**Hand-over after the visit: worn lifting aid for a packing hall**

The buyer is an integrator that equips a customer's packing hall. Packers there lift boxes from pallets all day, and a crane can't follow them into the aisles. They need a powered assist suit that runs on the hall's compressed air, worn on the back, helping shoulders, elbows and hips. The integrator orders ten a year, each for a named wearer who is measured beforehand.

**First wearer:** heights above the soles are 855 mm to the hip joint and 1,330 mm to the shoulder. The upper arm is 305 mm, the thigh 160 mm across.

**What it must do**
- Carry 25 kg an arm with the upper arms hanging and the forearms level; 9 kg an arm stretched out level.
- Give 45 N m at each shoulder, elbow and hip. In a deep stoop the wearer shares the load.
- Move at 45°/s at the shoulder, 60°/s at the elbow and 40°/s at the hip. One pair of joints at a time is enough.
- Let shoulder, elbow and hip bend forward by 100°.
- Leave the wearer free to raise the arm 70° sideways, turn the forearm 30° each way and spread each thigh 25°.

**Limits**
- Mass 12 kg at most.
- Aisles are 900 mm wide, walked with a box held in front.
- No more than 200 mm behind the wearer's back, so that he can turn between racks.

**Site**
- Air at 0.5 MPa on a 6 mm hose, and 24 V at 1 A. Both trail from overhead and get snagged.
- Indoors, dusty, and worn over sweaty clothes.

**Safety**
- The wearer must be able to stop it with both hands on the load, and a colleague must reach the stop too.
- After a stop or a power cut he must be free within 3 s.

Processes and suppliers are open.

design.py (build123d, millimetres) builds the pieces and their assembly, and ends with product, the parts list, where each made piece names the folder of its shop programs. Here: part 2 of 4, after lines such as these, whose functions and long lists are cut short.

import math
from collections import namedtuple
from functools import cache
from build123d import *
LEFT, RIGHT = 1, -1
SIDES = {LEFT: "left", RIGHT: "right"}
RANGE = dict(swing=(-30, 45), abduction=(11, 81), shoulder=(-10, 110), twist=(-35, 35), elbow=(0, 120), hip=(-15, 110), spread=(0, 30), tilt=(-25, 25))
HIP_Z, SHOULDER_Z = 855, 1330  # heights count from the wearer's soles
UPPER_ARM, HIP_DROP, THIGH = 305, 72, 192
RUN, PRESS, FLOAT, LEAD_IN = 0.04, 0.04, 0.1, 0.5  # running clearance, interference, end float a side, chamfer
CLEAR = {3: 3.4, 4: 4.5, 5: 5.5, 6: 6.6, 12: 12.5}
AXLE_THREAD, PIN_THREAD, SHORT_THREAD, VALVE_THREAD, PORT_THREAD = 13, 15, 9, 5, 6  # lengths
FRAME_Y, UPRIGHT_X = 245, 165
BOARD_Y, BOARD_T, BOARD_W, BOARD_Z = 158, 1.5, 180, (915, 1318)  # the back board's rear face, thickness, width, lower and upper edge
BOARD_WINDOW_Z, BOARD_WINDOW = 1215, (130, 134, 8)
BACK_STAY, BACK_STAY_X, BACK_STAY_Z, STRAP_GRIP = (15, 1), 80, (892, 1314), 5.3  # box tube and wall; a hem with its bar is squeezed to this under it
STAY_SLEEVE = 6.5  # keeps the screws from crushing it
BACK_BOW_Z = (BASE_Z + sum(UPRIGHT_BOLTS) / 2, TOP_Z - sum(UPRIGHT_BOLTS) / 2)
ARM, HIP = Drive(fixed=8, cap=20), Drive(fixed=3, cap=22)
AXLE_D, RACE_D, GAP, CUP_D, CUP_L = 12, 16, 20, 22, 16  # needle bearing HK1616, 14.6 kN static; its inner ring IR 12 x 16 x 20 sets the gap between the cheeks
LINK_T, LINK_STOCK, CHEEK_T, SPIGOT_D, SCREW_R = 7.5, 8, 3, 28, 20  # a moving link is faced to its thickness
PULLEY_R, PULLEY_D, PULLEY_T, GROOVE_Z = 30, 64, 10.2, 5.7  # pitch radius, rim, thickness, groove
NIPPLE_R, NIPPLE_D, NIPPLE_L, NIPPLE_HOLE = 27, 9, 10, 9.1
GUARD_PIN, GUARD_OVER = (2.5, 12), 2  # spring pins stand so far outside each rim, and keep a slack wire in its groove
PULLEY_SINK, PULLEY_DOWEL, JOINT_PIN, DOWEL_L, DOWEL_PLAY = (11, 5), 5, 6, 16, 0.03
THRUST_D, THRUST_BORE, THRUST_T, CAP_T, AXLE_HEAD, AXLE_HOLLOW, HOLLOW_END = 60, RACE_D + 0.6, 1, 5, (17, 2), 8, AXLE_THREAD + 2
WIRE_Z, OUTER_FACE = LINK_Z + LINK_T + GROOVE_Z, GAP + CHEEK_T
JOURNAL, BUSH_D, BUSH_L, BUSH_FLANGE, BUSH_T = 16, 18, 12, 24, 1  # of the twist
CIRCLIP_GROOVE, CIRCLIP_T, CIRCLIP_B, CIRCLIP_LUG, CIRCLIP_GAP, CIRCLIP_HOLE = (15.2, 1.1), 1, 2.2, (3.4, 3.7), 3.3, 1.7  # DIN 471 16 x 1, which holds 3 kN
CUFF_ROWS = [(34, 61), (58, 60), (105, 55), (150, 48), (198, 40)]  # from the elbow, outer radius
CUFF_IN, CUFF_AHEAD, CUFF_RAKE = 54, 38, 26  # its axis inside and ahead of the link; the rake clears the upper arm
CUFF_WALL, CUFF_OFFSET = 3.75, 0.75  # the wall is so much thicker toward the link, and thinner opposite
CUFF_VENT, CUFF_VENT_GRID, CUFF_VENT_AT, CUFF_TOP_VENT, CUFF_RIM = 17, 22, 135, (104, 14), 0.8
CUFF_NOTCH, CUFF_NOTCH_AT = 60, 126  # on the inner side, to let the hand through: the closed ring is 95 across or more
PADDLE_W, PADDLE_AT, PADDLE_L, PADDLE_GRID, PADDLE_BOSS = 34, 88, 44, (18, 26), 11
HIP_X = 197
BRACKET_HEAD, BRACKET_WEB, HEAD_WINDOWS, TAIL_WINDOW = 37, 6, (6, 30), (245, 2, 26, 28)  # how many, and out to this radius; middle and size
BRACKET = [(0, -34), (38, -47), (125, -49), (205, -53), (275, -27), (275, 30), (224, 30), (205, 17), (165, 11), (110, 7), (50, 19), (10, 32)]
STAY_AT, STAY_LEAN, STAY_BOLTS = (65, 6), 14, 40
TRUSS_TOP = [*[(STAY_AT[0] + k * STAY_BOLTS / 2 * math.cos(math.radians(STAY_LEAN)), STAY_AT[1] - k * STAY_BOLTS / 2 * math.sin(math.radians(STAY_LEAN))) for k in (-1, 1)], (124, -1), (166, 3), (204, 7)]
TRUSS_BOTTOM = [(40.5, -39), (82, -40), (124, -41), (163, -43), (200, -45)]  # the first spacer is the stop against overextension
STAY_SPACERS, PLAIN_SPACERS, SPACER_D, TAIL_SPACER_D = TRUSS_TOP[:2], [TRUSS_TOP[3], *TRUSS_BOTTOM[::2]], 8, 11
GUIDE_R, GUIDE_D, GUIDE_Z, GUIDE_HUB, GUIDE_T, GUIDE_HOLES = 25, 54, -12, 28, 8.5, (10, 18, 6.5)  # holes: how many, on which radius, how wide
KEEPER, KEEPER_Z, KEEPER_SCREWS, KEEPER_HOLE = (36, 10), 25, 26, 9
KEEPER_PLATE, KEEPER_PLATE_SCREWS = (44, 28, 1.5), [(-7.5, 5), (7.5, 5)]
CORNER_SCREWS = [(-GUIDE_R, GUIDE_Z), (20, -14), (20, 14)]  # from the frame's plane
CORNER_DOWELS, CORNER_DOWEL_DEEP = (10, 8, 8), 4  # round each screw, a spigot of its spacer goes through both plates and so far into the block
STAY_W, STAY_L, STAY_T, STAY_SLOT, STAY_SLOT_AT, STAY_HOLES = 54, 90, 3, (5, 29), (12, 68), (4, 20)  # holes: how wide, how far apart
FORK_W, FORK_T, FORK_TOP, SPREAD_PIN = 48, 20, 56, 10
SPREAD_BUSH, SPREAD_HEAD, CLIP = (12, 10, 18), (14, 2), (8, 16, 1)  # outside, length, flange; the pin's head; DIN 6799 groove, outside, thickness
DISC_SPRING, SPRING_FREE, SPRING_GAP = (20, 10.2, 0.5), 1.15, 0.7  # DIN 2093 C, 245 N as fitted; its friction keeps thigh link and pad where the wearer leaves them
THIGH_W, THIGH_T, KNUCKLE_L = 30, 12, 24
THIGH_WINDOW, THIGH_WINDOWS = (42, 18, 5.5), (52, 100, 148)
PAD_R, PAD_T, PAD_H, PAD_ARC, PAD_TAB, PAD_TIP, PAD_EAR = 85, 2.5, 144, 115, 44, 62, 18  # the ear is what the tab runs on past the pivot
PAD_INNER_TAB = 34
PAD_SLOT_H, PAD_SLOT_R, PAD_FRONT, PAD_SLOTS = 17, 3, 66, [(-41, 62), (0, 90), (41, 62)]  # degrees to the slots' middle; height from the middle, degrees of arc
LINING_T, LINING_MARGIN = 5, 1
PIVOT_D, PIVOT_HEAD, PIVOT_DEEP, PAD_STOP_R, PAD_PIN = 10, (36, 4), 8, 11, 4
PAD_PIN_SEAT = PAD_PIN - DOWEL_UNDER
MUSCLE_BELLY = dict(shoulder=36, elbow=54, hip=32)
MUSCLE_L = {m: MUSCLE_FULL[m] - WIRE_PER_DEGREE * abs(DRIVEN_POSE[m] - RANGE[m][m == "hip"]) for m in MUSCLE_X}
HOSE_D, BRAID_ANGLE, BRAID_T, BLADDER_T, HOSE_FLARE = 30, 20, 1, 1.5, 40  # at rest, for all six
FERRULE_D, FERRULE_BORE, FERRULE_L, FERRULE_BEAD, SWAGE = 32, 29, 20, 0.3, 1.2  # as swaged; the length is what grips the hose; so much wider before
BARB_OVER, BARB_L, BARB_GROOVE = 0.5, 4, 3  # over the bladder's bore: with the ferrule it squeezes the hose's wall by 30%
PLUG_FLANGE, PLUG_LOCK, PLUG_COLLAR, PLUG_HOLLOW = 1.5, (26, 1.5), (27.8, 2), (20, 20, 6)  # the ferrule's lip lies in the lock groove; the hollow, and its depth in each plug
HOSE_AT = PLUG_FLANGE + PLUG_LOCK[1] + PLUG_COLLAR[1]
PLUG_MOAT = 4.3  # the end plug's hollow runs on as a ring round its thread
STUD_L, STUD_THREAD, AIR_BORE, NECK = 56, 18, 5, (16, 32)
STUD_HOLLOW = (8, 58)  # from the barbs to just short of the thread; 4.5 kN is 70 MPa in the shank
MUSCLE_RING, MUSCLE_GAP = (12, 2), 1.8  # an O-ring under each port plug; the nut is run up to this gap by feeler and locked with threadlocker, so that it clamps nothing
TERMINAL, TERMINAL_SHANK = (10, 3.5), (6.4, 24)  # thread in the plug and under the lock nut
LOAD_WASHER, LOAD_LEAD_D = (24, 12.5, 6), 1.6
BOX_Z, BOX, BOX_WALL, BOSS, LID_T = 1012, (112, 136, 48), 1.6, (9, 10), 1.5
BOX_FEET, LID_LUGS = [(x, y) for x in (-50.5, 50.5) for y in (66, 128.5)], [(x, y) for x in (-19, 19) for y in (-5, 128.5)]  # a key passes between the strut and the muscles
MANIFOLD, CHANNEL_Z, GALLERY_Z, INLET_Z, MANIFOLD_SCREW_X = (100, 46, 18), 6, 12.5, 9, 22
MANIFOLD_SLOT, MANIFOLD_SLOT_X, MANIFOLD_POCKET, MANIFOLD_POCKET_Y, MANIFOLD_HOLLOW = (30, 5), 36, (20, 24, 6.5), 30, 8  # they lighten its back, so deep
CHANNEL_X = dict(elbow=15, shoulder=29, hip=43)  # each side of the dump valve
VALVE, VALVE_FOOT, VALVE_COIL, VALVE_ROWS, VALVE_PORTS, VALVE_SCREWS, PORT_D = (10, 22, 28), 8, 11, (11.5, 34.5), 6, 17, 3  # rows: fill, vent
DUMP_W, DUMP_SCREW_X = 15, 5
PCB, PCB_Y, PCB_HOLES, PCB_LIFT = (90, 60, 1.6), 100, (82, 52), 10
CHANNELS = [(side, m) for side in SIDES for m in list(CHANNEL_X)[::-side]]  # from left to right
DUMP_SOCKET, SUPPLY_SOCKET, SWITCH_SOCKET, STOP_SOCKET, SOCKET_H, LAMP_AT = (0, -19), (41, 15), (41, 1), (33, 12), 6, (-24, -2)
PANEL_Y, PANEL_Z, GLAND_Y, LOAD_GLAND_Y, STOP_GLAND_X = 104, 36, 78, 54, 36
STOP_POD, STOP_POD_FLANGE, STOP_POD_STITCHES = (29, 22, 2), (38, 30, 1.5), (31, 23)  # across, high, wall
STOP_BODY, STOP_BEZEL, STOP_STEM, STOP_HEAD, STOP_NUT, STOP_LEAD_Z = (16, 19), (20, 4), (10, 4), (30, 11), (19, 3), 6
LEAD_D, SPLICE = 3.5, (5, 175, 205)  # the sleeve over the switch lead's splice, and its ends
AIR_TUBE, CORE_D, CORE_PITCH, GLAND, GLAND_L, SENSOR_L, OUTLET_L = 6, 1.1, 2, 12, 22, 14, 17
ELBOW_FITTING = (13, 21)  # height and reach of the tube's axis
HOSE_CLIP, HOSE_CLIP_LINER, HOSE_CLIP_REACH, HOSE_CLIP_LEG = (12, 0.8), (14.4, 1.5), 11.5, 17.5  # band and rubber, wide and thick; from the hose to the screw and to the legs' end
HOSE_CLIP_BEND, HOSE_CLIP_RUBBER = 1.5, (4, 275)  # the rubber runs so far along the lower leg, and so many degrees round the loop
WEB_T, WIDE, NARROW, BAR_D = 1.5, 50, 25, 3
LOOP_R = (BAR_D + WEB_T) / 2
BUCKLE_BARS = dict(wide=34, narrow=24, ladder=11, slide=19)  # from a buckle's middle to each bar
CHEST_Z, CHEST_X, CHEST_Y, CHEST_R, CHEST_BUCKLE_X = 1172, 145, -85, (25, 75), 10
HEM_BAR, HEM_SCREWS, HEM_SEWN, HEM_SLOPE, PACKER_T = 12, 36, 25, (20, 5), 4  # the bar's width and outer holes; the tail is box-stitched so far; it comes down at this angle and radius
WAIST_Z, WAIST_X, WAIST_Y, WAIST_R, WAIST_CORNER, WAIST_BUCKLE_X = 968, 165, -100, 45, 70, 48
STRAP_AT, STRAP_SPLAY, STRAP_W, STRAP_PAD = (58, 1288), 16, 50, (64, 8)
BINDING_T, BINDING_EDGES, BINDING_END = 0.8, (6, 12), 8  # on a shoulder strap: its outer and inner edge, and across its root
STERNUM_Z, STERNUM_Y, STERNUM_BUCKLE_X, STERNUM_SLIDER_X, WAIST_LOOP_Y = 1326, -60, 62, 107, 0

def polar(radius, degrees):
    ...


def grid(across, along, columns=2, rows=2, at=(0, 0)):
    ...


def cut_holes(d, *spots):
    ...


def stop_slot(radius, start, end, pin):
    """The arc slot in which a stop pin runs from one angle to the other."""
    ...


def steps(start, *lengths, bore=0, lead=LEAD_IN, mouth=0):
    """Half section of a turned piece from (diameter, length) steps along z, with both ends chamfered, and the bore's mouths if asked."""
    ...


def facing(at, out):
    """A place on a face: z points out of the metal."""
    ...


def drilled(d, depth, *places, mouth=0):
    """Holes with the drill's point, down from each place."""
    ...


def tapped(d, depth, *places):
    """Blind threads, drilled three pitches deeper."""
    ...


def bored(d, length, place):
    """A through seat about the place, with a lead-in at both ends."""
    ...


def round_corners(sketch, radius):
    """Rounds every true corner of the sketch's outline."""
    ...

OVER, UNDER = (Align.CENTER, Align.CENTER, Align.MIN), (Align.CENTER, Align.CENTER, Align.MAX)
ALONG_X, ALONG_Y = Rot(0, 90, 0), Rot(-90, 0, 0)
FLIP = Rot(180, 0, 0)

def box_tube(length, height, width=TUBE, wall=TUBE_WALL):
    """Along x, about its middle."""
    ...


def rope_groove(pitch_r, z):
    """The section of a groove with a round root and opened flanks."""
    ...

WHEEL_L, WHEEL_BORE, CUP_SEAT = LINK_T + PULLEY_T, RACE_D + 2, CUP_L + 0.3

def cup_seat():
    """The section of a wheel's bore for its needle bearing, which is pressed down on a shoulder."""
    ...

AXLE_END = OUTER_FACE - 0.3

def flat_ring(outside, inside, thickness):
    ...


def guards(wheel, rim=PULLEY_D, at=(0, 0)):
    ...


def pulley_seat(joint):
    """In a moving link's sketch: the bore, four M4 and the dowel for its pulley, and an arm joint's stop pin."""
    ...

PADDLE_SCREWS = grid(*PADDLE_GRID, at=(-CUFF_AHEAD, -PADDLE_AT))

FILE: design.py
INSERTS = {3: (4, 6), 5: (6, 8)}  # hole, length


@cache
def make_left_cuff():
    """A cone round the forearm; z = 0 is the link's inner face."""
    def cone(less):
        with BuildSketch(Plane.XY.offset(-CUFF_IN)) as half:
            with BuildLine():
                wall = Spline(*[(r - less - CUFF_AHEAD, -along) for along, r in CUFF_ROWS])
                Polyline(wall @ 1, (-CUFF_AHEAD, -CUFF_ROWS[-1][0]), (-CUFF_AHEAD, -CUFF_ROWS[0][0]), wall @ 0)
            make_face()
        return Solid.revolve(half.sketch.face(), 360, Axis((-CUFF_AHEAD, 0, -CUFF_IN), (0, 1, 0)))

    rim, reach = -CUFF_ROWS[1][0], CUFF_ROWS[0][1] + 5
    with BuildPart() as cuff:
        add(cone(0))
        split(bisect_by=Plane.XY, keep=Keep.BOTTOM)  # the flat for the link's paddle
        add((Pos(0, 0, -CUFF_OFFSET) * cone(CUFF_WALL)).split(Plane.XY.offset(-PADDLE_BOSS), keep=Keep.BOTTOM), mode=Mode.SUBTRACT)
        with BuildSketch():  # the rim: square under the forearm, raked above it
            with BuildLine():
                FilletPolyline((reach - CUFF_AHEAD, rim + 8), (-CUFF_AHEAD, rim), (-reach - CUFF_AHEAD, rim - reach * math.tan(math.radians(CUFF_RAKE))), radius=80)
                Polyline((-reach - CUFF_AHEAD, rim - reach * math.tan(math.radians(CUFF_RAKE))), (-reach - CUFF_AHEAD, 0), (reach - CUFF_AHEAD, 0), (reach - CUFF_AHEAD, rim + 8))
            make_face()
        extrude(amount=2 * reach, both=True, mode=Mode.SUBTRACT)
        with BuildSketch(Pos(-CUFF_AHEAD, -CUFF_ROWS[-1][0], -CUFF_IN)):
            SlotOverall(2 * (CUFF_ROWS[-1][0] - CUFF_NOTCH_AT), CUFF_NOTCH, rotation=90)
        extrude(amount=-reach, mode=Mode.SUBTRACT)
        with BuildSketch(Plane.YZ.offset(-CUFF_AHEAD)):
            with Locations(*grid(CUFF_VENT_GRID, CUFF_VENT_GRID, at=(-CUFF_VENT_AT, -CUFF_IN))):
                Circle(CUFF_VENT / 2)
        extrude(amount=reach, mode=Mode.SUBTRACT)
        with Locations(Pos(-CUFF_AHEAD, -CUFF_TOP_VENT[0], -CUFF_IN) * ALONG_X):
            Cylinder(CUFF_TOP_VENT[1] / 2, reach, align=UNDER, mode=Mode.SUBTRACT)
        fillet(cuff.faces().filter_by(GeomType.REVOLUTION).edges(), CUFF_RIM)
        with Locations(*PADDLE_SCREWS):
            Cylinder(INSERTS[5][0] / 2, INSERTS[5][1] + 1.5, align=UNDER, mode=Mode.SUBTRACT)
    return cuff.part


@cache
def make_right_cuff():
    with BuildPart() as cuff:
        add(mirror(make_left_cuff(), Plane.XZ, mode=Mode.PRIVATE))
    return cuff.part


# ---- Hip and leg

BRACKET_SCREWS = [(FRAME_Y + y, z) for y, z in CORNER_SCREWS]
KEEPER_SPOTS = grid(KEEPER_SCREWS, 0, rows=1, at=(FRAME_Y, KEEPER_Z))
HIP_GUARDS = guards("hip") + guards("guide", GUIDE_D, BRACKET_SCREWS[0])


@cache
def make_hip_plate():
    """Two of them, on spacers, are the pierced bracket from the frame's corner to the hip axle."""
    with BuildPart() as plate:
        with BuildSketch() as outline:
            Circle(BRACKET_HEAD)
            Polygon(*BRACKET, align=None)
            round_corners(outline, 6)
            for k in range(len(TRUSS_TOP) - 1):
                bay = [Vector(p) for p in (TRUSS_BOTTOM[k], TRUSS_BOTTOM[k + 1], TRUSS_TOP[k + 1], TRUSS_TOP[k])]
                for a, b in zip(bay, bay[1:] + bay[:1]):
                    add(window(a, b, sum(bay, Vector()) / 4), mode=Mode.SUBTRACT)
            with PolarLocations(0, HEAD_WINDOWS[0]):
                add(head_window(), mode=Mode.SUBTRACT)
            with Locations(TAIL_WINDOW[:2]):
                RectangleRounded(*TAIL_WINDOW[2:], 6, mode=Mode.SUBTRACT)
            cut_holes(GUARD_PIN[0], *HIP_GUARDS)
            cut_holes(AXLE_D, (0, 0))
            cut_holes(CLEAR[4], *STAY_SPACERS, *PLAIN_SPACERS, *KEEPER_SPOTS)
            for spot, d in zip(BRACKET_SCREWS, CORNER_DOWELS):
                cut_holes(d, spot)
        extrude(amount=HIP.fixed / 2, both=True)
    return plate.part


def window(*corners):
    """The opening between three webs of the truss."""
    with BuildSketch() as opening:
        Polygon(*corners, align=None)
        offset(amount=-BRACKET_WEB / 2, kind=Kind.INTERSECTION)
        fillet(opening.vertices(), 2)
    return opening.sketch


def head_window():
    """The opening between two spokes round the hip axle; one spoke lies along the wire's pull."""
    count, radius = HEAD_WINDOWS
    with BuildSketch() as opening:
        Polygon((0, 0), (2 * radius, 0), polar(2 * radius, 360 / count), align=None)
        offset(amount=-BRACKET_WEB / 2, kind=Kind.INTERSECTION)
        Circle(radius, mode=Mode.INTERSECT)
        Circle(HIP.cap / 2 + 3, mode=Mode.SUBTRACT)
        fillet(opening.vertices(), 2)
    return opening.sketch


def sleeve(*lengths, bore):
    with BuildPart() as tube:
        revolve(steps(0, *lengths, bore=bore, lead=0.3), Axis.Z)
    return tube.part


@cache
def make_bracket_spacer():
    return sleeve((SPACER_D, GAP), bore=CLEAR[4])


DOWEL_Z = -HIP.fixed - CORNER_DOWEL_DEEP


def hollow_dowel(spigot, d, length):
    """A spacer with a spigot at each end. The spigots bear the bracket's 105 N m in shear, and the screw through them only clamps."""
    return sleeve((spigot - DOWEL_PLAY, -DOWEL_Z), (d, length), (spigot - DOWEL_PLAY, AXLE_END - length), bore=CLEAR[5])


@cache
def make_tail_spacer():
    return hollow_dowel(CORNER_DOWELS[1], TAIL_SPACER_D, GAP)


@cache
def make_guide_axle():
    """Centres the inner ring, which the plates clamp; 2.4 kN is 45 MPa in its spigot."""
    return hollow_dowel(CORNER_DOWELS[0], AXLE_D - RUN / 2, GAP - 0.3)


@cache
def make_guide_collar():
    return flat_ring(GUIDE_HUB, THRUST_BORE, THRUST_T)


GUIDE_SPOTS = [polar(GUIDE_HOLES[1], 360 * k / GUIDE_HOLES[0]) for k in range(GUIDE_HOLES[0])]


@cache
def make_guide_pulley():
    """Turns the hip wire from the muscle toward the joint; its hub fills the gap between the plates."""
    with BuildPart() as wheel:
        revolve(steps(0, (GUIDE_HUB, WHEEL_L - GUIDE_T), (GUIDE_D, GUIDE_T), bore=WHEEL_BORE), Axis.Z)
        revolve(rope_groove(GUIDE_R, LINK_T + GROOVE_Z), Axis.Z, mode=Mode.SUBTRACT)
        revolve(cup_seat(), Axis.Z, mode=Mode.SUBTRACT)
        with Locations(*GUIDE_SPOTS):
            Hole(GUIDE_HOLES[2] / 2)
    return wheel.part


@cache
def make_wire_keeper():
    """Bridges the bracket's tail, and leads a slack wire down to the guide pulley."""
    with BuildPart() as keeper:
        Box(*KEEPER, GAP, align=OVER)
        with Locations(*[(s * KEEPER_SCREWS / 2, 0) for s in SIDES]):
            Hole(4 / 2)  # M4
        with Locations(Pos(0, 0, WIRE_Z) * ALONG_Y):
            Hole(KEEPER_HOLE / 2)
        with Locations(*[Pos(x, 0, z) * ALONG_Y for x, z in KEEPER_PLATE_SCREWS]):
            Hole(3 / 2)  # M3
    return keeper.part


@cache
def make_keeper_plate():
    """Slides over the wire from outside, and keeps wire and stud from rubbing on the keeper; y counts from the inner hip plate."""
    with BuildPart() as plate:
        with BuildSketch():
            with Locations((0, GAP / 2)):
                RectangleRounded(*KEEPER_PLATE[:2], 2)
            with Locations((0, WIRE_Z - GAP / 2)):
                SlotCenterToCenter(GAP, KEEPER_HOLE - 1, rotation=90, mode=Mode.SUBTRACT)
            cut_holes(CLEAR[3], *KEEPER_PLATE_SCREWS)
        extrude(amount=KEEPER_PLATE[2] / 2, both=True)
    return plate.part


@cache
def make_belt_stay():
    with BuildPart() as stay:
        with BuildSketch():
            with Locations((0, (STAY_L - 7) / 2)):
                RectangleRounded(STAY_W, STAY_L + 7, 7)
            cut_holes(CLEAR[4], *[(s * STAY_BOLTS / 2, 0) for s in SIDES])
            with Locations(STAY_SLOT_AT):
                RectangleRounded(*STAY_SLOT, 1, mode=Mode.SUBTRACT)
            cut_holes(STAY_HOLES[0], *grid(0, STAY_HOLES[1], columns=1, rows=3, at=(-STAY_SLOT_AT[0], STAY_L / 2)))
        extrude(amount=STAY_T / 2, both=True)
    return stay.part


FORK_GAP, FORK_ROOT = THIGH_W + 2 * BUSH_T + SPRING_GAP, FORK_T / 2 + 0.05
LINK_HOLE, LINK_HOLES = 11, grid(15, 0, columns=3, rows=1, at=(0, -44))


def hip_link_outline():
    with BuildSketch() as outline:
        Circle(PULLEY_D / 2)
        Rectangle(FORK_W, HIP_DROP, align=(Align.CENTER, Align.MAX))
        fillet(outline.vertices().filter_by(lambda v: -FORK_TOP < v.Y < -1), 12)
    return outline.sketch


@cache
def make_hip_link():
    """Carries the hip pulley, and ends in the fork of the thigh hinge; z = 0 is its inner face."""
    with BuildPart() as link:
        with BuildSketch():
            add(hip_link_outline())
            pulley_seat("hip")
            cut_holes(LINK_HOLE, *LINK_HOLES)
        extrude(amount=LINK_T)
        with BuildSketch(Plane.YZ):
            with Locations((-HIP_DROP, FORK_T / 2)):
                Rectangle(HIP_DROP - FORK_TOP, FORK_T, align=(Align.MIN, Align.CENTER))
                Circle(FORK_T / 2)
        extrude(amount=FORK_W / 2, both=True)
        with BuildSketch():
            with Locations((0, FORK_ROOT - HIP_DROP - FORK_T)):
                Rectangle(FORK_GAP, 2 * FORK_T)
        extrude(amount=FORK_T, mode=Mode.SUBTRACT)
        bored(SPREAD_PIN, FORK_W, Pos(0, -HIP_DROP, FORK_T / 2) * ALONG_X)
    return link.part


def thigh_windows():
    with BuildSketch() as windows:
        with Locations(*[(0, -y) for y in THIGH_WINDOWS]):
            RectangleRounded(*THIGH_WINDOW, rotation=90)
    return windows.sketch


@cache
def make_thigh_link():
    """Hangs from the hinge at its origin. The flat and the slope on its head stop in the fork at both ends of the range."""
    r, slope = FORK_T / 2, RANGE["spread"][1]
    with BuildPart() as link:
        with BuildSketch(Plane.XY.offset(-r)):
            Rectangle(THIGH_W, THIGH, align=(Align.CENTER, Align.MAX))
            with Locations((0, -THIGH)):
                Circle(THIGH_W / 2)
        extrude(amount=THIGH_T)
        with BuildSketch(Plane.YZ):
            with BuildLine():
                Polyline((r, 0), (r, -r), (-KNUCKLE_L, -r), (-KNUCKLE_L, r), (r * math.tan(math.radians(45 - slope / 2)), r), polar(r, slope))
                RadiusArc(polar(r, slope), (r, 0), r)
            make_face()
        extrude(amount=THIGH_W / 2, both=True)
        extrude(thigh_windows(), amount=r, both=True, mode=Mode.SUBTRACT)
        bored(SPREAD_BUSH[0], THIGH_W, ALONG_X)
        with Locations((0, -THIGH, -r)):
            Hole(CLEAR[6] / 2)
            Cylinder(PIVOT_D / 2, PIVOT_DEEP, align=OVER, mode=Mode.SUBTRACT)
            with Locations(*[(s * PAD_STOP_R, 0) for s in SIDES]):
                Hole(PAD_PIN_SEAT / 2)
    return link.part


CLIP_AT = FORK_W / 2 + 0.2


@cache
def make_spread_pin():
    with BuildPart() as pin:
        revolve(steps(-FORK_W / 2 - SPREAD_HEAD[1], SPREAD_HEAD, (SPREAD_PIN - RUN, FORK_W / 2 + CLIP_AT), (CLIP[0], CLIP[2] + 0.05), (SPREAD_PIN - RUN, 2.5)), Axis.Z)
    return pin.part


def pad_shell(radius, thickness, height, tab, inner_tab, tip):
    """A rolled plate with a tapered tab at each end, about the thigh's axis z; the outer tab lies on +x and runs to +y."""
    with BuildPart() as shell:
        with BuildSketch(Plane.XZ):
            with Locations((radius + thickness / 2, 0)):
                Rectangle(thickness, height)
        revolve(axis=-Axis.Z, revolution_arc=PAD_ARC)
        for angle, length in ((0, tab), (-PAD_ARC, -inner_tab)):
            with BuildSketch(Rot(0, 0, angle) * Plane.YZ.offset(radius).location) as flat:
                Polygon(*[(0, -height / 2), (length, -tip / 2), (length, tip / 2), (0, height / 2)][::1 if length > 0 else -1], align=None)
                fillet(flat.vertices().filter_by(lambda v: abs(v.X) > 1), 6)
            extrude(amount=thickness)
    return shell.part


PAD = (PAD_R, PAD_T, PAD_H, PAD_TAB + PAD_EAR, PAD_INNER_TAB, PAD_TIP)


@cache
def make_thigh_pad():
    with BuildPart() as pad:
        add(pad_shell(*PAD))
        for z, arc in PAD_SLOTS:
            with BuildPart(mode=Mode.SUBTRACT) as slot:
                with BuildSketch(Plane.XZ.rotated((0, 0, arc / 2 - PAD_FRONT))):
                    with Locations((PAD_R, z)):
                        Rectangle(4 * PAD_T, PAD_SLOT_H)
                revolve(axis=-Axis.Z, revolution_arc=arc)
                fillet(slot.edges().group_by(SortBy.LENGTH)[0], PAD_SLOT_R)
        with BuildSketch(Plane.YZ.offset(PAD_R)):
            with Locations((PAD_TAB, 0)):
                Circle(PIVOT_D / 2 + 0.1)
                add(stop_slot(PAD_STOP_R, *(180 + a for a in RANGE["tilt"]), PAD_PIN))
        extrude(amount=PAD_T, mode=Mode.SUBTRACT)
    return pad.part


LINING = (PAD_R - LINING_T, LINING_T, PAD_H - 2 * LINING_MARGIN, PAD_TAB - PIVOT_HEAD[0] / 2 - LINING_MARGIN, PAD_INNER_TAB - LINING_MARGIN, PAD_TIP - 2 * LINING_MARGIN)


@cache
def make_thigh_lining():
    return pad_shell(*LINING)


PIVOT_GRIP = THRUST_T + PAD_T + SPRING_GAP


@cache
def make_pad_pivot():
    """Seats in the thigh link at z = 0; its wide head keeps the pad square."""
    with BuildPart() as pivot:
        revolve(steps(-PIVOT_GRIP - PIVOT_HEAD[1], PIVOT_HEAD, (PIVOT_D - RUN, PIVOT_GRIP + PIVOT_DEEP), bore=6), Axis.Z)  # M6 through
    return pivot.part


@cache
def make_pad_washer():
    with BuildPart() as washer:
        with BuildSketch():
            Circle(PIVOT_HEAD[0] / 2)
            cut_holes(PIVOT_D + 0.2, (0, 0))
            cut_holes(PAD_PIN + 0.2, (-PAD_STOP_R, 0))
        extrude(amount=THRUST_T)
    return washer.part


# ---- Muscles

HOSE_BORE = HOSE_D - 2 * (BRAID_T + BLADDER_T)
BARB = HOSE_BORE + BARB_OVER
BARBS = [(FERRULE_D, PLUG_FLANGE), PLUG_LOCK, PLUG_COLLAR, *[(BARB, BARB_L), (BARB - 2, BARB_GROOVE)] * 2, (BARB, FERRULE_L - 2 * (BARB_L + BARB_GROOVE))]


@cache
def make_port_plug():
    """The fixed end: an M12 stud through which the air enters; z = 0 lies on its O-ring."""
    with BuildPart() as plug:
        revolve(steps(-STUD_L, (12, STUD_L), *BARBS, bore=AIR_BORE), Axis.Z)
        with Locations((0, 0, -STUD_L)):
            Cylinder(6 / 2, PORT_THREAD + 2, align=OVER, mode=Mode.SUBTRACT)  # M6
        with Locations((0, 0, HOSE_AT + FERRULE_L)):
            Cylinder(PLUG_HOLLOW[0] / 2, PLUG_HOLLOW[1], align=UNDER, mode=Mode.SUBTRACT)
        drilled(*STUD_HOLLOW, Pos(0, 0, HOSE_AT + FERRULE_L))
    return plug.part


@cache
def make_end_plug():
    with BuildPart() as plug:
        revolve(steps(0, *BARBS), Axis.Z)
        tapped(6, TERMINAL[0] + 2, FLIP)
        with Locations((0, 0, HOSE_AT + FERRULE_L)):
            Cylinder(PLUG_HOLLOW[0] / 2, PLUG_HOLLOW[2], align=UNDER, mode=Mode.SUBTRACT)
        with BuildSketch(Plane.XY.offset(HOSE_AT + FERRULE_L)):
            Circle(PLUG_HOLLOW[0] / 2)
            Circle(PLUG_HOLLOW[0] / 2 - PLUG_MOAT, mode=Mode.SUBTRACT)
        extrude(amount=-PLUG_HOLLOW[1], mode=Mode.SUBTRACT)
    return plug.part


@cache
def make_ferrule():
    """As swaged: its rim is rolled in to a lip that locks behind the plug's collar, and two beads press the braid into the plug's grooves."""
    collar = PLUG_LOCK[1] + PLUG_COLLAR[1]
    waves = [(0, collar + BARB_L), (FERRULE_BEAD, BARB_GROOVE), (0, BARB_L), (FERRULE_BEAD, BARB_GROOVE), (0, BARBS[-1][1])]
    with BuildPart() as ferrule:
        revolve(steps(0, *[(FERRULE_D - 2 * deep, length) for deep, length in waves], lead=0.3), Axis.Z)
        revolve(steps(-1, *[(FERRULE_BORE - 2 * deep, length + (k in (0, 4))) for k, (deep, length) in enumerate(waves)]), Axis.Z, mode=Mode.SUBTRACT)
        add(flat_ring(FERRULE_BORE, *PLUG_LOCK))
    return ferrule.part


def ferrule_blank():
    """Before swaging it is a plain sleeve that slides over the hose, with the same volume."""
    outside, bore = FERRULE_D + SWAGE, FERRULE_BORE + SWAGE
    return sleeve((outside, round(make_ferrule().volume / (math.pi / 4 * (outside ** 2 - bore ** 2)), 1)), bore=bore)


@cache
def make_muscle_neck():
    """Hangs a hip muscle below the gussets."""
    return sleeve(NECK, bore=CLEAR[12])


@cache
def make_hose(muscle, under, thickness):
    """One layer of a muscle's hose, so far under its outside; its ends are squeezed to the ferrule's bore."""
    length, belly = MUSCLE_L[muscle], MUSCLE_BELLY[muscle] / 2
    necks = {less: FERRULE_BORE / 2 - less * (FERRULE_BORE - HOSE_BORE) / (HOSE_D - HOSE_BORE) for less in (under, under + thickness)}
    with BuildPart() as hose:
        with BuildSketch(Plane.XZ):
            with BuildLine():
                for less, neck in necks.items():
                    full, flare = belly - less, FERRULE_L + HOSE_FLARE
                    Line((neck, 0), (neck, FERRULE_L))
                    Spline((neck, FERRULE_L), (full, flare), tangents=((0, 1), (0, 1)))
                    Line((full, flare), (full, length - flare))
                    Spline((full, length - flare), (neck, length - FERRULE_L), tangents=((0, 1), (0, 1)))
                    Line((neck, length - FERRULE_L), (neck, length))
                for z in (0, length):
                    Line(*[(neck, z) for neck in necks.values()])
            make_face()
        revolve(axis=Axis.Z)
    return hose.part


# ---- Valve box

FILL_Y, VENT_Y = VALVE_ROWS
STATIONS = {(side, m): -side * CHANNEL_X[m] for side, m in CHANNELS}
FILL_SPOTS, VENT_SPOTS, DUMP_SPOT = [(x, FILL_Y) for x in STATIONS.values()], [(x, VENT_Y) for x in STATIONS.values()], (0, FILL_Y)
SUPPLY_Y = FILL_Y + VALVE_PORTS / 2
GALLERY_PORTS = [(x, SUPPLY_Y) for x in (0, *STATIONS.values())]
CHANNEL_PORTS = [(x, y) for x in STATIONS.values() for y in (SUPPLY_Y - VALVE_PORTS, VENT_Y + VALVE_PORTS / 2)]
INLET_PORT, INLET_AT = (0, SUPPLY_Y - VALVE_PORTS), facing((0, 0, INLET_Z), (0, -1, 0))
GALLERY_ENDS = {s: facing((s * MANIFOLD[0] / 2, SUPPLY_Y, GALLERY_Z), (s, 0, 0)) for s in SIDES}
OUTLETS = [Pos(x, 0, CHANNEL_Z) * Rot(90, 0, 0) for x in STATIONS.values()]
SENSOR_PORTS = [Pos(x, MANIFOLD[1], CHANNEL_Z) * ALONG_Y for x in STATIONS.values()]
MANIFOLD_SCREWS = [(s * MANIFOLD_SCREW_X, MANIFOLD[1] / 2) for s in SIDES]
PCB_SCREWS = grid(*PCB_HOLES, at=(0, PCB_Y))


def valve_screws(across=0, at=(0, 0)):
    return [(at[0] + s * across, at[1] + s * VALVE_SCREWS / 2) for s in SIDES]


VALVE_SCREW_SPOTS = valve_screws(DUMP_SCREW_X, DUMP_SPOT) + [screw for spot in FILL_SPOTS + VENT_SPOTS for screw in valve_screws(at=spot)]


def manifold_slots():
    with BuildSketch() as slots:
        with Locations(*[(s * MANIFOLD_SLOT_X, MANIFOLD[1] / 2) for s in SIDES]):
            SlotOverall(*MANIFOLD_SLOT, rotation=90)
    return slots.sketch


def manifold_pocket():
    with BuildSketch() as pocket:
        with Locations((0, MANIFOLD_POCKET_Y)):
            RectangleRounded(*MANIFOLD_POCKET)
    return pocket.sketch


@cache
def make_manifold():
    """A supply gallery along x; under it a channel for each muscle, with its own fill and vent valve. The inlet reaches the gallery only through the dump valve."""
    high = MANIFOLD[2]
    with BuildPart() as block:
        Box(*MANIFOLD, align=(Align.CENTER, Align.MIN, Align.MIN))
        with Locations(GALLERY_ENDS[1], *OUTLETS):
            Hole(AIR_BORE / 2)
        with Locations(*GALLERY_ENDS.values(), *OUTLETS, *SENSOR_PORTS):
            Cylinder(6 / 2, PORT_THREAD, align=UNDER, mode=Mode.SUBTRACT)  # M6
        tapped(6, PORT_THREAD, INLET_AT)
        for ports, z in ((CHANNEL_PORTS, CHANNEL_Z), (GALLERY_PORTS, GALLERY_Z), ([INLET_PORT], INLET_Z)):
            drilled(PORT_D, high - z, *[(*spot, high) for spot in ports])
        tapped(2, VALVE_THREAD, *[(*spot, high) for spot in VALVE_SCREW_SPOTS])
        tapped(4, SHORT_THREAD, *[Pos(*spot) * FLIP for spot in MANIFOLD_SCREWS])
        extrude(manifold_slots() + manifold_pocket(), amount=MANIFOLD_HOLLOW, mode=Mode.SUBTRACT)
    return block.part

JACK_AT, *GLANDS = (facing((s * BOX[0] / 2, y, PANEL_Z), (s, 0, 0)) for s, y in ((1, PANEL_Y), (1, GLAND_Y), (1, LOAD_GLAND_Y), (-1, LOAD_GLAND_Y)))
GLANDS.append(facing((STOP_GLAND_X, BOX[1] - BOX_WALL, PANEL_Z), (0, 1, 0)))
BOSSES = [Pos(*spot) * FLIP for spot in BOX_FEET] + [Pos(*spot, BOX[2]) for spot in LID_LUGS]


def box_outline(less=0):
    with BuildSketch() as outline:
        with Locations((0, BOX[1] / 2 - BOX_WALL)):
            RectangleRounded(BOX[0] - 2 * less, BOX[1] - 2 * less, 4 - less)
    return outline.sketch


@cache
def make_valve_box():
    """Four walls, with an insert in each foot and lug; the back board is its floor."""
    width, _, high = BOX
    with BuildPart() as box:
        with BuildSketch():
            add(box_outline())
            add(box_outline(BOX_WALL), mode=Mode.SUBTRACT)
        extrude(amount=high)
        with Locations(*BOSSES):
            Cylinder(BOSS[0] / 2, BOSS[1], align=UNDER)
            Cylinder(INSERTS[3][0] / 2, INSERTS[3][1] + 2, align=UNDER, mode=Mode.SUBTRACT)
        Box(width + 2, 2 * MANIFOLD[1] + 0.6, 2 * MANIFOLD[2] + 2, mode=Mode.SUBTRACT)  # the manifold's ports stay open
        with Locations(JACK_AT, *GLANDS):
            Cylinder(GLAND / 2 + 0.1, 2 * BOX_WALL + 1, mode=Mode.SUBTRACT)
    return box.part


@cache
def make_valve_lid():
    """Slides out upward, between the box and the muscles."""
    with BuildPart() as lid:
        with BuildSketch():
            add(box_outline())
            with Locations(*LID_LUGS):
                Circle(BOSS[0] / 2)
            cut_holes(CLEAR[3], *LID_LUGS)
            cut_holes(8, (LAMP_AT[0], PCB_Y + LAMP_AT[1]))  # shows the controller's lamp
            with Locations(*grid(8, 0, columns=11, rows=1, at=(0, MANIFOLD[1] / 2))):  # vents over the coils
                SlotOverall(34, 3, rotation=90, mode=Mode.SUBTRACT)
        extrude(amount=LID_T)
    return lid.part


@cache
def make_controller():
    with BuildPart() as board:
        with BuildSketch():
            Rectangle(*PCB[:2])
            cut_holes(3.2, *grid(*PCB_HOLES))
        extrude(amount=PCB[2])
    return board.part


@cache
def make_stop_pod():
    """Sewn on top of the right shoulder strap, where the wearer's jaw strikes the button with both hands full, and either hand or a helper reaches it."""
    d, high, wall = STOP_POD
    with BuildPart() as pod:
        with BuildSketch():
            RectangleRounded(*STOP_POD_FLANGE[:2], 3)
            cut_holes(2, *grid(*STOP_POD_STITCHES))
        extrude(amount=STOP_POD_FLANGE[2])
        Cylinder(d / 2, high, align=OVER)
        fillet(pod.edges().group_by(Axis.Z)[-1], wall)
        Cylinder(d / 2 - wall, high - wall, align=OVER, mode=Mode.SUBTRACT)
        Hole(STOP_BODY[0] / 2 + 0.15)
        with Locations(Pos(0, 0, STOP_LEAD_Z) * ALONG_X):
            Cylinder(LEAD_D / 2 + 0.25, d, align=UNDER, mode=Mode.SUBTRACT)
    return pod.part


# ---- Harness. A strap is a list of runs and folds from its start: x along it, z off the wearer

Run = namedtuple("Run", "length width turn", defaults=[None, 0])  # to that width; it may be cut to turn in its own plane
Fold = namedtuple("Fold", "angle radius skew", defaults=[0])  # about a line that leans by skew from square across
Onto = namedtuple("Onto", "plane radius")  # runs on, and folds into that plane
Strap = namedtuple("Strap", "start width legs thickness lift edges", defaults=[WEB_T, 0, None])  # beyond its first run, a binding is only two edges of these widths
Station = namedtuple("Station", "at width skew")
LOOP = Fold(180, LOOP_R)  # round a buckle's bar


def lay(strap):
    """Each stretch of the strap, as its fold (None if it is flat) and the stations along it."""
    at, width, stretches, legs = Location(), strap.width, [], list(strap.legs)
    last = Station(at, width, 0)
    while legs:
        leg = legs.pop(0)
        if isinstance(leg, Onto):
            target = Plane((strap.start * at).inverse() * leg.plane.location)
            normal = target.z_dir
            skew, angle = math.atan(-normal.Y / normal.X), math.copysign(normal.get_angle(Vector(0, 0, 1)), -normal.X)
            run = target.origin.dot(normal) / normal.X - leg.radius * math.tan(math.radians(abs(angle) / 2)) / math.cos(skew)
            legs[:0] = [Run(run), Fold(angle, leg.radius, math.degrees(skew))]
        elif isinstance(leg, Run):
            at, width = at * Rot(0, 0, leg.turn) * Pos(leg.length, 0, 0), leg.width or width
            stretches.append([None, [last, last := Station(at, width, 0)]])
        else:
            advance, centre = leg.radius * math.radians(abs(leg.angle)) * math.tan(math.radians(leg.skew)), math.copysign(leg.radius, leg.angle)
            line = at * Rot(0, 0, -leg.skew) * Pos(0, 0, centre)
            stations = [Station(line * Pos(0, k / 8 * advance, 0) * Rot(0, -k / 8 * leg.angle, 0) * Pos(0, 0, -centre) * Rot(0, 0, leg.skew), width, leg.skew) for k in range(9)]
            stretches[-1][1][-1] = stations[0]
            stretches.append([leg, stations])
            at, last = stations[-1].at, stations[-1]
    return stretches


def across(strap, station, height=0, strip=None):
    """Both edges of the strap, or of a strip of it, at a station and so far above its middle."""
    return [(station.at * Pos(y * math.tan(math.radians(station.skew)), y, strap.lift + height)).position for y in strip or (-station.width / 2, station.width / 2)]


def binding_strips(strap, station):
    (outer, inner), half = strap.edges, station.width / 2
    return (-half, inner - half), (half - outer, half)


def end_of(strap, stretch=-1):
    return strap.start * lay(strap)[stretch][1][-1].at


def strap_holes(strap):
    """Where screws hold it to the back board."""
    return [strap.start.inverse() * Pos(s * x, ON_BOARD.origin.Y, z) * ALONG_Y for s in SIDES for x, z in STRAP_SCREWS]


def strap_shape(strap, side=LEFT):
    half, stretches = strap.thickness / 2, lay(strap)
    with BuildPart() as band:
        for k, (_, stations) in enumerate(stretches):
            for strips in zip(*[binding_strips(strap, s) if strap.edges and k else [None] for s in stations]):
                loft([Face(Wire.make_polygon([*across(strap, s, -half, strip), *across(strap, s, half, strip)[::-1]])) for s, strip in zip(stations, strips)], clean=False)
        with Locations(*strap_holes(strap)):
            Cylinder(CLEAR[4] / 2, 6 * LOOP_R, mode=Mode.SUBTRACT)
        if side == RIGHT:
            mirror(about=Plane.XZ, mode=Mode.REPLACE)
    return band.part


ON_BOARD = Plane((0, BOARD_Y + WEB_T / 2, 0), x_dir=(1, 0, 0), z_dir=(0, 1, 0))


def from_board(x, z, degrees):
    """A start on the board's rear face, heading so far up from +x."""
    return ON_BOARD.location * Pos(x, -z, 0) * Rot(0, 0, -degrees)


def in_front(x, y, z):
    return Plane((x, y, z), x_dir=(1, 0, 0), z_dir=(0, -1, 0)).location


def back_from(buckle, bar, length):
    """The start of a strap whose end runs this far to a buckle's bar, and which loops round it and leaves along the buckle's x."""
    return buckle * Pos(BUCKLE_BARS[bar] + length, 0, 2 * LOOP_R) * Rot(0, 180, 0)


# An end on the board is hemmed: folded back round a bar and box-stitched, so that the fold pulls on the bar and the screws bear on metal
HEM_DROP = 2 * LOOP_R - WEB_T - 0.1 - 2 * HEM_SLOPE[1] * (1 - math.cos(math.radians(HEM_SLOPE[0])))
HEM = [Run(HEM_SEWN), Fold(-HEM_SLOPE[0], HEM_SLOPE[1]), Run(HEM_DROP / math.sin(math.radians(HEM_SLOPE[0]))), Fold(*HEM_SLOPE), Run(HEM_BAR), LOOP]


def hemmed(bar, width, length, *legs):
    """A strap that starts with a hem round the bar at this place, and runs on so far from its middle."""
    return Strap(bar * Pos(-HEM_BAR / 2, 0, 0) * end_of(Strap(Location(), width, HEM)).inverse(), width, [*HEM, Run(HEM_BAR / 2 + length), *legs])


def under_stay(at, y=0):
    """How far a strap on the board runs on from this place until its line y meets the stay's middle."""
    return (BACK_STAY_X - (at * Pos(0, y, 0)).position.X) / Plane(at).x_dir.X


STRAP_ROOT, TUCK = 44, 20  # from the board to the pad; sewn back at a loop
OVER_SHOULDER = [Run(43), Fold(-75, 85, 2), Run(39, turn=15), Fold(-83, 85, 5), Run(20, turn=13), Fold(-13, 150), Run(44, turn=5), Run(38, NARROW)]
SHOULDER_ROOT = from_board(*STRAP_AT, 90 - STRAP_SPLAY)
SHOULDER_HEM = under_stay(SHOULDER_ROOT, HEM_SCREWS / 2)
SHOULDER_BAR, CHEST_BAR = SHOULDER_ROOT * Pos(SHOULDER_HEM, 0, 0), from_board(BACK_STAY_X, CHEST_Z, 0)
SHOULDER_STRAP = hemmed(SHOULDER_BAR, STRAP_W, STRAP_ROOT - SHOULDER_HEM, *OVER_SHOULDER, Run(22), LOOP, Run(TUCK))
SHOULDER_PAD = Strap(SHOULDER_ROOT * Pos(STRAP_ROOT, 0, 0), STRAP_PAD[0], OVER_SHOULDER, STRAP_PAD[1], -(WEB_T + STRAP_PAD[1]) / 2)
BINDING = Strap(end_of(SHOULDER_PAD, 0) * Pos(-2 * BINDING_END, 0, 0), STRAP_W, [Run(BINDING_END), Run(BINDING_END), *OVER_SHOULDER[1:]], BINDING_T, (WEB_T + BINDING_T) / 2, BINDING_EDGES)
LADDER_AT = end_of(SHOULDER_STRAP, -3) * Pos(BUCKLE_BARS["ladder"], 0, 0)
ROUND_RIBS = Strap(back_from(LADDER_AT, "ladder", TUCK), NARROW, [Run(TUCK), LOOP, Run(22), Fold(-50, 30, -35), Run(63, turn=30), Fold(-19, 60, -28), Onto(ON_BOARD, 20)])
RIB_HEM = under_stay(end_of(ROUND_RIBS))
RIB_BAR = end_of(ROUND_RIBS) * Pos(RIB_HEM, 0, 0)
RIB_STRAP = ROUND_RIBS._replace(legs=[*ROUND_RIBS.legs, Run(RIB_HEM + HEM_BAR / 2), *HEM[::-1]])

BOW_SCREWS = [(BACK_STAY_X, z) for z in BACK_BOW_Z]
STAY_SCREW, BOARD_SCREW, RIB_SCREW = ((at.position.X, at.position.Z) for at in (*[SHOULDER_BAR * Pos(0, s * HEM_SCREWS / 2, 0) for s in SIDES], RIB_BAR))
CLAMP_SCREWS = [(BACK_STAY_X, WAIST_Z), RIB_SCREW, (BACK_STAY_X, CHEST_Z), STAY_SCREW]
STRAP_SCREWS = [*CLAMP_SCREWS, BOARD_SCREW]

WAIST_BUCKLE_AT, CHEST_BUCKLE_AT, STERNUM_BUCKLE_AT = in_front(WAIST_BUCKLE_X, WAIST_Y, WAIST_Z), in_front(CHEST_BUCKLE_X, CHEST_Y, CHEST_Z), in_front(STERNUM_BUCKLE_X, STERNUM_Y, STERNUM_Z)
BELT_LOOPS = [CHEST_BUCKLE_AT * Pos(x, 0, 0) for x in (52, -56)]
STAY_PLACE = Plane.YZ.offset(HIP_X - HIP.fixed - STAY_T / 2).location * Pos(STAY_AT[0], HIP_Z + STAY_AT[1], 0) * Rot(0, 0, -STAY_LEAN)
ON_WAIST = Plane((WAIST_X + WEB_T * math.sqrt(2), WAIST_Y + WAIST_CORNER, 0), z_dir=(1, -1, 0))
ON_SHOULDER = Plane(end_of(SHOULDER_PAD, -2) * Pos(0, 0, WEB_T + BINDING_T))
STOP_POD_AT = end_of(SHOULDER_PAD, 2) * Pos(-OVER_SHOULDER[2].length / 2, (BINDING_EDGES[1] - BINDING_EDGES[0]) / 2, WEB_T / 2)
STAY_LOOP = 45
STAY_STRAP = Strap(STAY_PLACE * Pos(STAY_SLOT_AT[0] - STAY_SLOT[0] / 2 - STAY_LOOP, STAY_SLOT_AT[1], LOOP_R) * FLIP, NARROW, [Run(STAY_LOOP), LOOP, Onto(ON_WAIST, 20), Run(42), LOOP, Run(TUCK)])
HIP_BUCKLE_AT = end_of(STAY_STRAP, -3) * Pos(BUCKLE_BARS["narrow"], 0, 0)


def chest_belt(side, tail):
    rear, front = CHEST_R
    to_bar = CHEST_X - front - side * CHEST_BUCKLE_X - BUCKLE_BARS["wide"]
    return hemmed(CHEST_BAR, WIDE, CHEST_X - rear - BACK_STAY_X, Fold(-90, rear), Run(ON_BOARD.origin.Y - CHEST_Y - rear - front), Fold(-90, front), Run(to_bar), LOOP, *tail)


def waist_belt(tail):
    """From the buckle's fixed bar round the wearer's left, back and right, to the sliding bar."""
    cut, bar = WAIST_R * math.tan(math.radians(45 / 2)), BUCKLE_BARS["slide"]
    front, slant, flank = WAIST_X - WAIST_CORNER - cut, WAIST_CORNER * math.sqrt(2) - 2 * cut, ON_BOARD.origin.Y - WAIST_Y - WAIST_CORNER - cut - WAIST_R
    half = [Fold(-45, WAIST_R), Run(slant), Fold(-45, WAIST_R), Run(flank), Fold(-90, WAIST_R)]
    ring = [Run(front - WAIST_BUCKLE_X - bar), *half, Run(2 * (WAIST_X - WAIST_R)), *half[::-1], Run(front + WAIST_BUCKLE_X - bar)]
    return Strap(back_from(WAIST_BUCKLE_AT, "slide", TUCK), WIDE, [Run(TUCK), LOOP, *ring, LOOP, *tail])


def hip_strap(tail):
    """Sewn to the waist belt; with the stay strap it keeps the hip axis beside the wearer's."""
    return Strap(HIP_BUCKLE_AT * Pos(BUCKLE_BARS["narrow"] + TUCK, 0, 0) * Rot(0, 0, 180), NARROW, [Run(TUCK), LOOP, Run(20), Fold(-180, 3, -35), Run(tail)])


def sternum_strap(side, tail):
    """Sewn across the shoulder strap."""
    return Strap(back_from(in_front(side * STERNUM_BUCKLE_X, STERNUM_Y, STERNUM_Z), "narrow", tail), NARROW, [Run(tail), LOOP, Onto(ON_SHOULDER, 20), Run(44)])


STRAPS = {
    "shoulder strap": {s: SHOULDER_STRAP for s in SIDES},
    "shoulder pad": {s: SHOULDER_PAD for s in SIDES},
    "shoulder binding": {s: BINDING for s in SIDES},
    "rib strap": {s: RIB_STRAP for s in SIDES},
    "sternum strap": {LEFT: sternum_strap(LEFT, 14), RIGHT: sternum_strap(RIGHT, 105)},
    "chest belt": {LEFT: chest_belt(LEFT, [Run(72), Fold(-180, 3, 39), Run(90), Fold(14, 80), Run(90)]), RIGHT: chest_belt(RIGHT, [Run(68), Fold(-180, 3, 41), Run(160)])},
    "stay strap": {s: STAY_STRAP for s in SIDES},
    "hip strap": {LEFT: hip_strap(315), RIGHT: hip_strap(55)},
    "waist belt": {LEFT: waist_belt([Run(48), Fold(-150, 32, -42), Run(60)])},
}


@cache
def make_strap(name, side):
    return strap_shape(STRAPS[name][side], side)


def strap_plate(width, length, thickness, *screws):
    """Lies across a strap, with its screws so far from the middle."""
    with BuildPart() as plate:
        with BuildSketch():
            RectangleRounded(width, length, 1)
            cut_holes(CLEAR[4], *[(0, y) for y in screws])
        extrude(amount=thickness / 2, both=True)
    return plate.part


@cache
def make_wide_hem_bar():
    """A shoulder strap takes the outer holes, and a chest belt the middle one."""
    return strap_plate(HEM_BAR, WIDE, BAR_D, -HEM_SCREWS / 2, 0, HEM_SCREWS / 2)


@cache
def make_narrow_hem_bar():
    return strap_plate(HEM_BAR, NARROW, BAR_D, 0)


@cache
def make_belt_packer():
    """The waist belt has no end at the board: this makes it as thick as a hem."""
    return strap_plate(HEM_BAR, WIDE, PACKER_T, 0)


@cache
def make_back_stay():
    """Clamps every strap to the back board, and takes their pull to the bows: the pair has 90 MPa under the hips' 90 N m."""
    low, high = BACK_STAY_Z
    with BuildPart() as stay:
        add(box_tube(high - low, BACK_STAY[0], *BACK_STAY))
        with Locations(*[Pos((low + high) / 2 - z, 0, 0) * ALONG_Y for _, z in BOW_SCREWS + CLAMP_SCREWS]):
            Hole(CLEAR[4] / 2)
            Cylinder(STAY_SLEEVE / 2 + 0.05, BACK_STAY[0], align=OVER, mode=Mode.SUBTRACT)
    return stay.part


@cache
def make_stay_sleeve():
    return sleeve((STAY_SLEEVE, BACK_STAY[0] - BACK_STAY[1]), bore=CLEAR[4])


@cache
def make_back_board():
    """Carries pads and valve box, and is whole behind the lumbar pad and under the box, which it shuts off from the wearer's sweat. Its origin is under the manifold's lower edge."""
    low, high = (z - BOX_Z for z in BOARD_Z)
    with BuildPart() as board:
        with BuildSketch():
            with Locations((0, (low + high) / 2)):
                RectangleRounded(BOARD_W, high - low, 10)
            with Locations((0, BOARD_WINDOW_Z - BOX_Z)):
                RectangleRounded(*BOARD_WINDOW, mode=Mode.SUBTRACT)
            cut_holes(WASHER[0] + 1, *[(s * BACK_STAY_X, BACK_BOW_Z[1] - BOX_Z) for s in SIDES])
            cut_holes(CLEAR[4], *[(s * x, z - BOX_Z) for s in SIDES for x, z in STRAP_SCREWS], *MANIFOLD_SCREWS)
            cut_holes(CLEAR[3], *BOX_FEET, *PCB_SCREWS)
        extrude(amount=-BOARD_T)
    return board.part


# ---- Bought parts

BUTTON_HEAD = {3: (5.7, 1.65, 2), 4: (7.6, 2.2, 2.5), 5: (9.5, 2.75, 3), 6: (10.5, 3.3, 4)}  # across, high, key
CAP_HEAD = {2: (3.8, 2, 1.5), 4: (7, 4, 3)}
LOCK_NUT = {4: (7, 3.2, 5), 5: (8, 4.7, 6.2)}  # flats, hexagon's height, whole height
THIN_NUT = {6: (10, 3.2), 8: (13, 4), 12: (18, 6)}
WASHER, CORNER_WASHER = (12, 4.3, 1), (15, 5.3, 1)  # M4 and M5, large series


def hexagon(flats, start, height, mode=Mode.ADD):
    with BuildSketch(Plane.XY.offset(start)) as section:
        RegularPolygon(flats / 2, 6, major_radius=False)
    extrude(section.sketch, amount=height, mode=mode)


@cache
def make_screw(d, length, button=True):
    head, high, key = (BUTTON_HEAD if button else CAP_HEAD)[d]
    with BuildPart() as screw:
        with BuildSketch(Plane.XZ):
            with BuildLine():
                crown = (key * 0.65 if button else head / 2 - 0.3, high)
                Polyline(crown, (0, high), (0, -length), (0.38 * d, -length), (d / 2, 0.12 * d - length), (d / 2, 0), (head / 2, 0), (head / 2, (0.15 if button else 0.9) * high))
                RadiusArc((head / 2, (0.15 if button else 0.9) * high), crown, -0.6 * head)
            make_face()
        revolve(axis=Axis.Z)
        hexagon(key, 0.4 * high, high, Mode.SUBTRACT)
    return screw.part


@cache
def make_nut(d, lock=True):
    flats, high = (LOCK_NUT if lock else THIN_NUT)[d][:2]
    with BuildPart() as nut:
        hexagon(flats, 0, high)
        if lock:
            Cylinder(0.46 * flats, LOCK_NUT[d][2], align=OVER)
        Hole(d / 2)
    return nut.part


@cache
def make_washer(size=WASHER):
    return flat_ring(*size)


@cache
def make_muscle_ring():
    with BuildPart() as ring:
        Torus(sum(MUSCLE_RING) / 2, MUSCLE_RING[1] / 2)
    return ring.part


@cache
def make_circlip():
    """As it sits on its groove's floor; it thins toward its lugs."""
    inner, (wide, high) = CIRCLIP_GROOVE[0] / 2, CIRCLIP_LUG
    across = (CIRCLIP_GAP + wide) / 2
    with BuildPart() as ring:
        with BuildSketch() as flat:
            with Locations((0, 0.2 * CIRCLIP_B)):
                Circle(inner + 0.8 * CIRCLIP_B)
            with Locations(*[(s * across, -0.6 * inner) for s in SIDES]):
                Rectangle(wide, inner + high, align=(Align.CENTER, Align.MAX))
            Circle(inner + high, mode=Mode.INTERSECT)
            Circle(inner, mode=Mode.SUBTRACT)
            Rectangle(CIRCLIP_GAP, inner + 2 * high, align=(Align.CENTER, Align.MAX), mode=Mode.SUBTRACT)
            fillet(flat.vertices(), 0.15 * CIRCLIP_B)
            cut_holes(CIRCLIP_HOLE, *[(s * across, -math.sqrt((inner + high - CIRCLIP_HOLE) ** 2 - across ** 2)) for s in SIDES])
        extrude(amount=CIRCLIP_T)
    return ring.part


@cache
def make_load_washer():
    """Under a muscle's nut it bears the pull and the O-ring's 50 N, nothing else; the lead leaves on +x."""
    with BuildPart() as washer:
        add(flat_ring(*LOAD_WASHER))
        with Locations(Pos(LOAD_WASHER[0] / 2, 0, LOAD_WASHER[2] / 2) * ALONG_X):
            Cylinder(2, 6)
    return washer.part


@cache
def make_spring_pin(d, length):
    """ISO 8752, as fitted; it is driven down from z = 0."""
    with BuildPart() as pin:
        revolve(steps(-length, (d, length), bore=0.6 * d, lead=0.1 * d), Axis.Z)
        Box(d, 0.12 * d, 2 * length, align=(Align.MIN, Align.CENTER, Align.CENTER), mode=Mode.SUBTRACT)
    return pin.part


@cache
def make_disc_spring():
    """At its free height, about the middle of its gap; the outer edge is down."""
    outside, inside, thick = DISC_SPRING
    with BuildPart() as spring:
        with BuildSketch(Plane.XZ):
            Polygon((outside / 2, -SPRING_FREE / 2), (outside / 2, thick - SPRING_FREE / 2), (inside / 2, SPRING_FREE / 2), (inside / 2, SPRING_FREE / 2 - thick), align=None)
        revolve(axis=Axis.Z)
    return spring.part


@cache
def make_dowel(d, length):
    with BuildPart() as dowel:
        revolve(steps(0, (d, length)), Axis.Z)
    return dowel.part


@cache
def make_clip():
    groove, outside, thick = CLIP
    with BuildPart() as clip:
        add(flat_ring(outside, groove, thick))
        Box(outside, 0.8 * groove, 2 * thick, align=(Align.MIN, Align.CENTER, Align.CENTER), mode=Mode.SUBTRACT)
    return clip.part


@cache
def make_insert(d):
    with BuildPart() as insert:
        Cylinder(INSERTS[d][0] / 2, INSERTS[d][1], align=UNDER)
        Hole(d / 2)
    return insert.part


@cache
def make_bearing_ring(outer):
    """The cup with its needles, or the inner ring."""
    return flat_ring(CUP_D, RACE_D + RUN, CUP_L) if outer else flat_ring(RACE_D, AXLE_D, GAP)


@cache
def make_bush(bore, outside, length, flange, bend=0):
    with BuildPart() as bush:
        revolve(steps(BUSH_T - length, (outside, length - BUSH_T), (flange, BUSH_T), bore=bore, lead=0.2), Axis.Z)
        if bend:
            fillet(bush.edges().filter_by(GeomType.CIRCLE).group_by(Axis.Z)[-1].sort_by(SortBy.RADIUS)[0], bend)
    return bush.part


@cache
def make_nipple():
    return make_dowel(NIPPLE_D, NIPPLE_L)


@cache
def make_terminal():
    """An M6 stud swaged on the wire, with two flats for a spanner."""
    with BuildPart() as stud:
        revolve(steps(-TERMINAL[0], (6, sum(TERMINAL)), TERMINAL_SHANK), Axis.Z)
        with Locations(*[(0, s * 3.5, TERMINAL[1] + 1) for s in SIDES]):
            Box(8, 2, 4, align=OVER, mode=Mode.SUBTRACT)
    return stud.part


@cache
def make_air_elbow():
    """M6, for a 6 mm tube that goes in from +x."""
    with BuildPart() as elbow:
        revolve(steps(-4.5, (6, 4.5), (9, 4), (12.8, ELBOW_FITTING[0] + 2.4), lead=0.6), Axis.Z)
        hexagon(10, 0, 4)
        with Locations(Pos(0, 0, ELBOW_FITTING[0]) * ALONG_X):
            Cylinder(6.3, ELBOW_FITTING[1] - 2.5, align=OVER)
            Cylinder(5, ELBOW_FITTING[1], align=OVER)
            Cylinder(AIR_TUBE / 2 + 0.1, ELBOW_FITTING[1], align=OVER, mode=Mode.SUBTRACT)
        Cylinder(2, 2 * ELBOW_FITTING[0], mode=Mode.SUBTRACT)
    return elbow.part


@cache
def make_air_outlet():
    """M6, for a 6 mm tube; it is round, and is driven by a key in its bore."""
    with BuildPart() as outlet:
        revolve(steps(-4.5, (6, 4.5), (11, OUTLET_L - 3), (8, 1.5), (10, 1.5)), Axis.Z)
        hexagon(PORT_D, -4.5, OUTLET_L, Mode.SUBTRACT)
        with Locations((0, 0, 2)):
            Cylinder(AIR_TUBE / 2 + 0.1, OUTLET_L, align=OVER, mode=Mode.SUBTRACT)
    return outlet.part


@cache
def make_port_unit(d, length, bore, deep=None):
    """A round unit with an M6 stud and a hexagon: inlet, relief valve, sensor or plug."""
    with BuildPart() as unit:
        revolve(steps(-4.5, (6, 4.5), (d, length), lead=0.6), Axis.Z)
        hexagon(10, 0, min(length, 5))
        with Locations((0, 0, -4.5)):
            Cylinder(bore / 2, deep or length + 4.5, align=OVER, mode=Mode.SUBTRACT)
    return unit.part


@cache
def make_valve(passing, width=VALVE[0], screw_x=0):
    """Its ports have their gasket in its foot; the coil stands between the screws. It is drawn under current, when fill and dump valves pass from port to port,
    and a vent valve is shut between its one port and the exhaust through its coil."""
    with BuildPart() as valve:
        Box(width, VALVE[1], VALVE_FOOT, align=OVER)
        Box(width, VALVE_COIL, VALVE[2], align=OVER)
        fillet(valve.edges().filter_by(Axis.Z), 1)
        with Locations(*valve_screws(screw_x)):
            Hole(2.2 / 2)
        with Locations(*[(0, s * VALVE_PORTS / 2) for s in (SIDES if passing else [1])]):
            Cylinder(PORT_D / 2, VALVE_FOOT - 2, align=OVER, mode=Mode.SUBTRACT)
        if passing:
            with Locations((0, 0, VALVE_FOOT / 2 + 1)):
                Box(PORT_D, VALVE_PORTS, PORT_D, mode=Mode.SUBTRACT)
        else:
            with Locations((0, 0, VALVE_FOOT)):
                Cylinder(PORT_D / 2, VALVE[2] - VALVE_FOOT, align=OVER, mode=Mode.SUBTRACT)
    return valve.part


@cache
def make_standoff():
    with BuildPart() as standoff:
        hexagon(5.5, 0, PCB_LIFT)
        Hole(3 / 2)
    return standoff.part


@cache
def make_stop_switch():
    """The short body of the stop button, with its lead potted in; its bezel lies on the pod at z = 0."""
    with BuildPart() as switch:
        revolve(steps(-STOP_BODY[1], STOP_BODY, STOP_BEZEL), Axis.Z)
    return switch.part


@cache
def make_stop_button():
    """The mushroom, which latches until it is twisted."""
    with BuildPart() as button:
        revolve(steps(STOP_BEZEL[1], STOP_STEM, STOP_HEAD, lead=0), Axis.Z)
        fillet(button.edges().group_by(Axis.Z)[-1], 6)
    return button.part


@cache
def make_panel_nut(d, outside, high=3):
    with BuildPart() as nut:
        hexagon(outside, 0, high)
        Hole(d / 2)
    return nut.part


@cache
def make_jack():
    """GX12, on to which the supply's plug is screwed; its flange lies behind the wall at z = 0."""
    with BuildPart() as jack:
        revolve(steps(-10, (7, 3.5), (12, 4.5), (15, 2), (12, 9.5), lead=0.4), Axis.Z)
        with Locations((0, 0, 1)):
            Cylinder(9.6 / 2, 9, align=OVER, mode=Mode.SUBTRACT)
            with Locations(*grid(5.4, 0, rows=1)):
                Cylinder(0.5, 6.5, align=OVER)
    return jack.part


HOSE_CLIP_R = AIR_TUBE / 2 + HOSE_CLIP_LINER[1] + HOSE_CLIP[1]
HOSE_CLIP_TOP = 2 * HOSE_CLIP[1] + 0.2


@cache
def make_hose_clip():
    """The band of a P-clip, drawn shut; the air hose or the 24 V lead runs along y, and the screw stands on +x."""
    wide, thick = HOSE_CLIP
    loop, bend, upper = HOSE_CLIP_R - thick / 2, HOSE_CLIP_BEND + thick / 2, HOSE_CLIP_TOP - thick / 2
    fall = math.degrees(math.asin((HOSE_CLIP_R - upper - bend) / (loop + bend)))
    x = polar(loop + bend, fall)[0]
    with BuildPart() as clip:
        with BuildLine(Plane.XZ) as path:
            Line((HOSE_CLIP_LEG, thick / 2), (0, thick / 2))
            CenterArc((0, HOSE_CLIP_R), loop, -90, -270 - fall)
            CenterArc((x, upper + bend), bend, 180 - fall, 90 + fall)
            Line((x, upper), (HOSE_CLIP_LEG, upper))
        with BuildSketch(Plane(origin=(HOSE_CLIP_LEG, 0, thick / 2), x_dir=(0, 1, 0), z_dir=(-1, 0, 0))):
            Rectangle(wide, thick)
        sweep(path=path.line)
        with Locations((HOSE_CLIP_REACH, 0)):
            Hole(CORNER_WASHER[1] / 2)
        fillet(clip.edges().filter_by(Axis.Z).group_by(Axis.X)[-1], 0.4 * wide)
    return clip.part
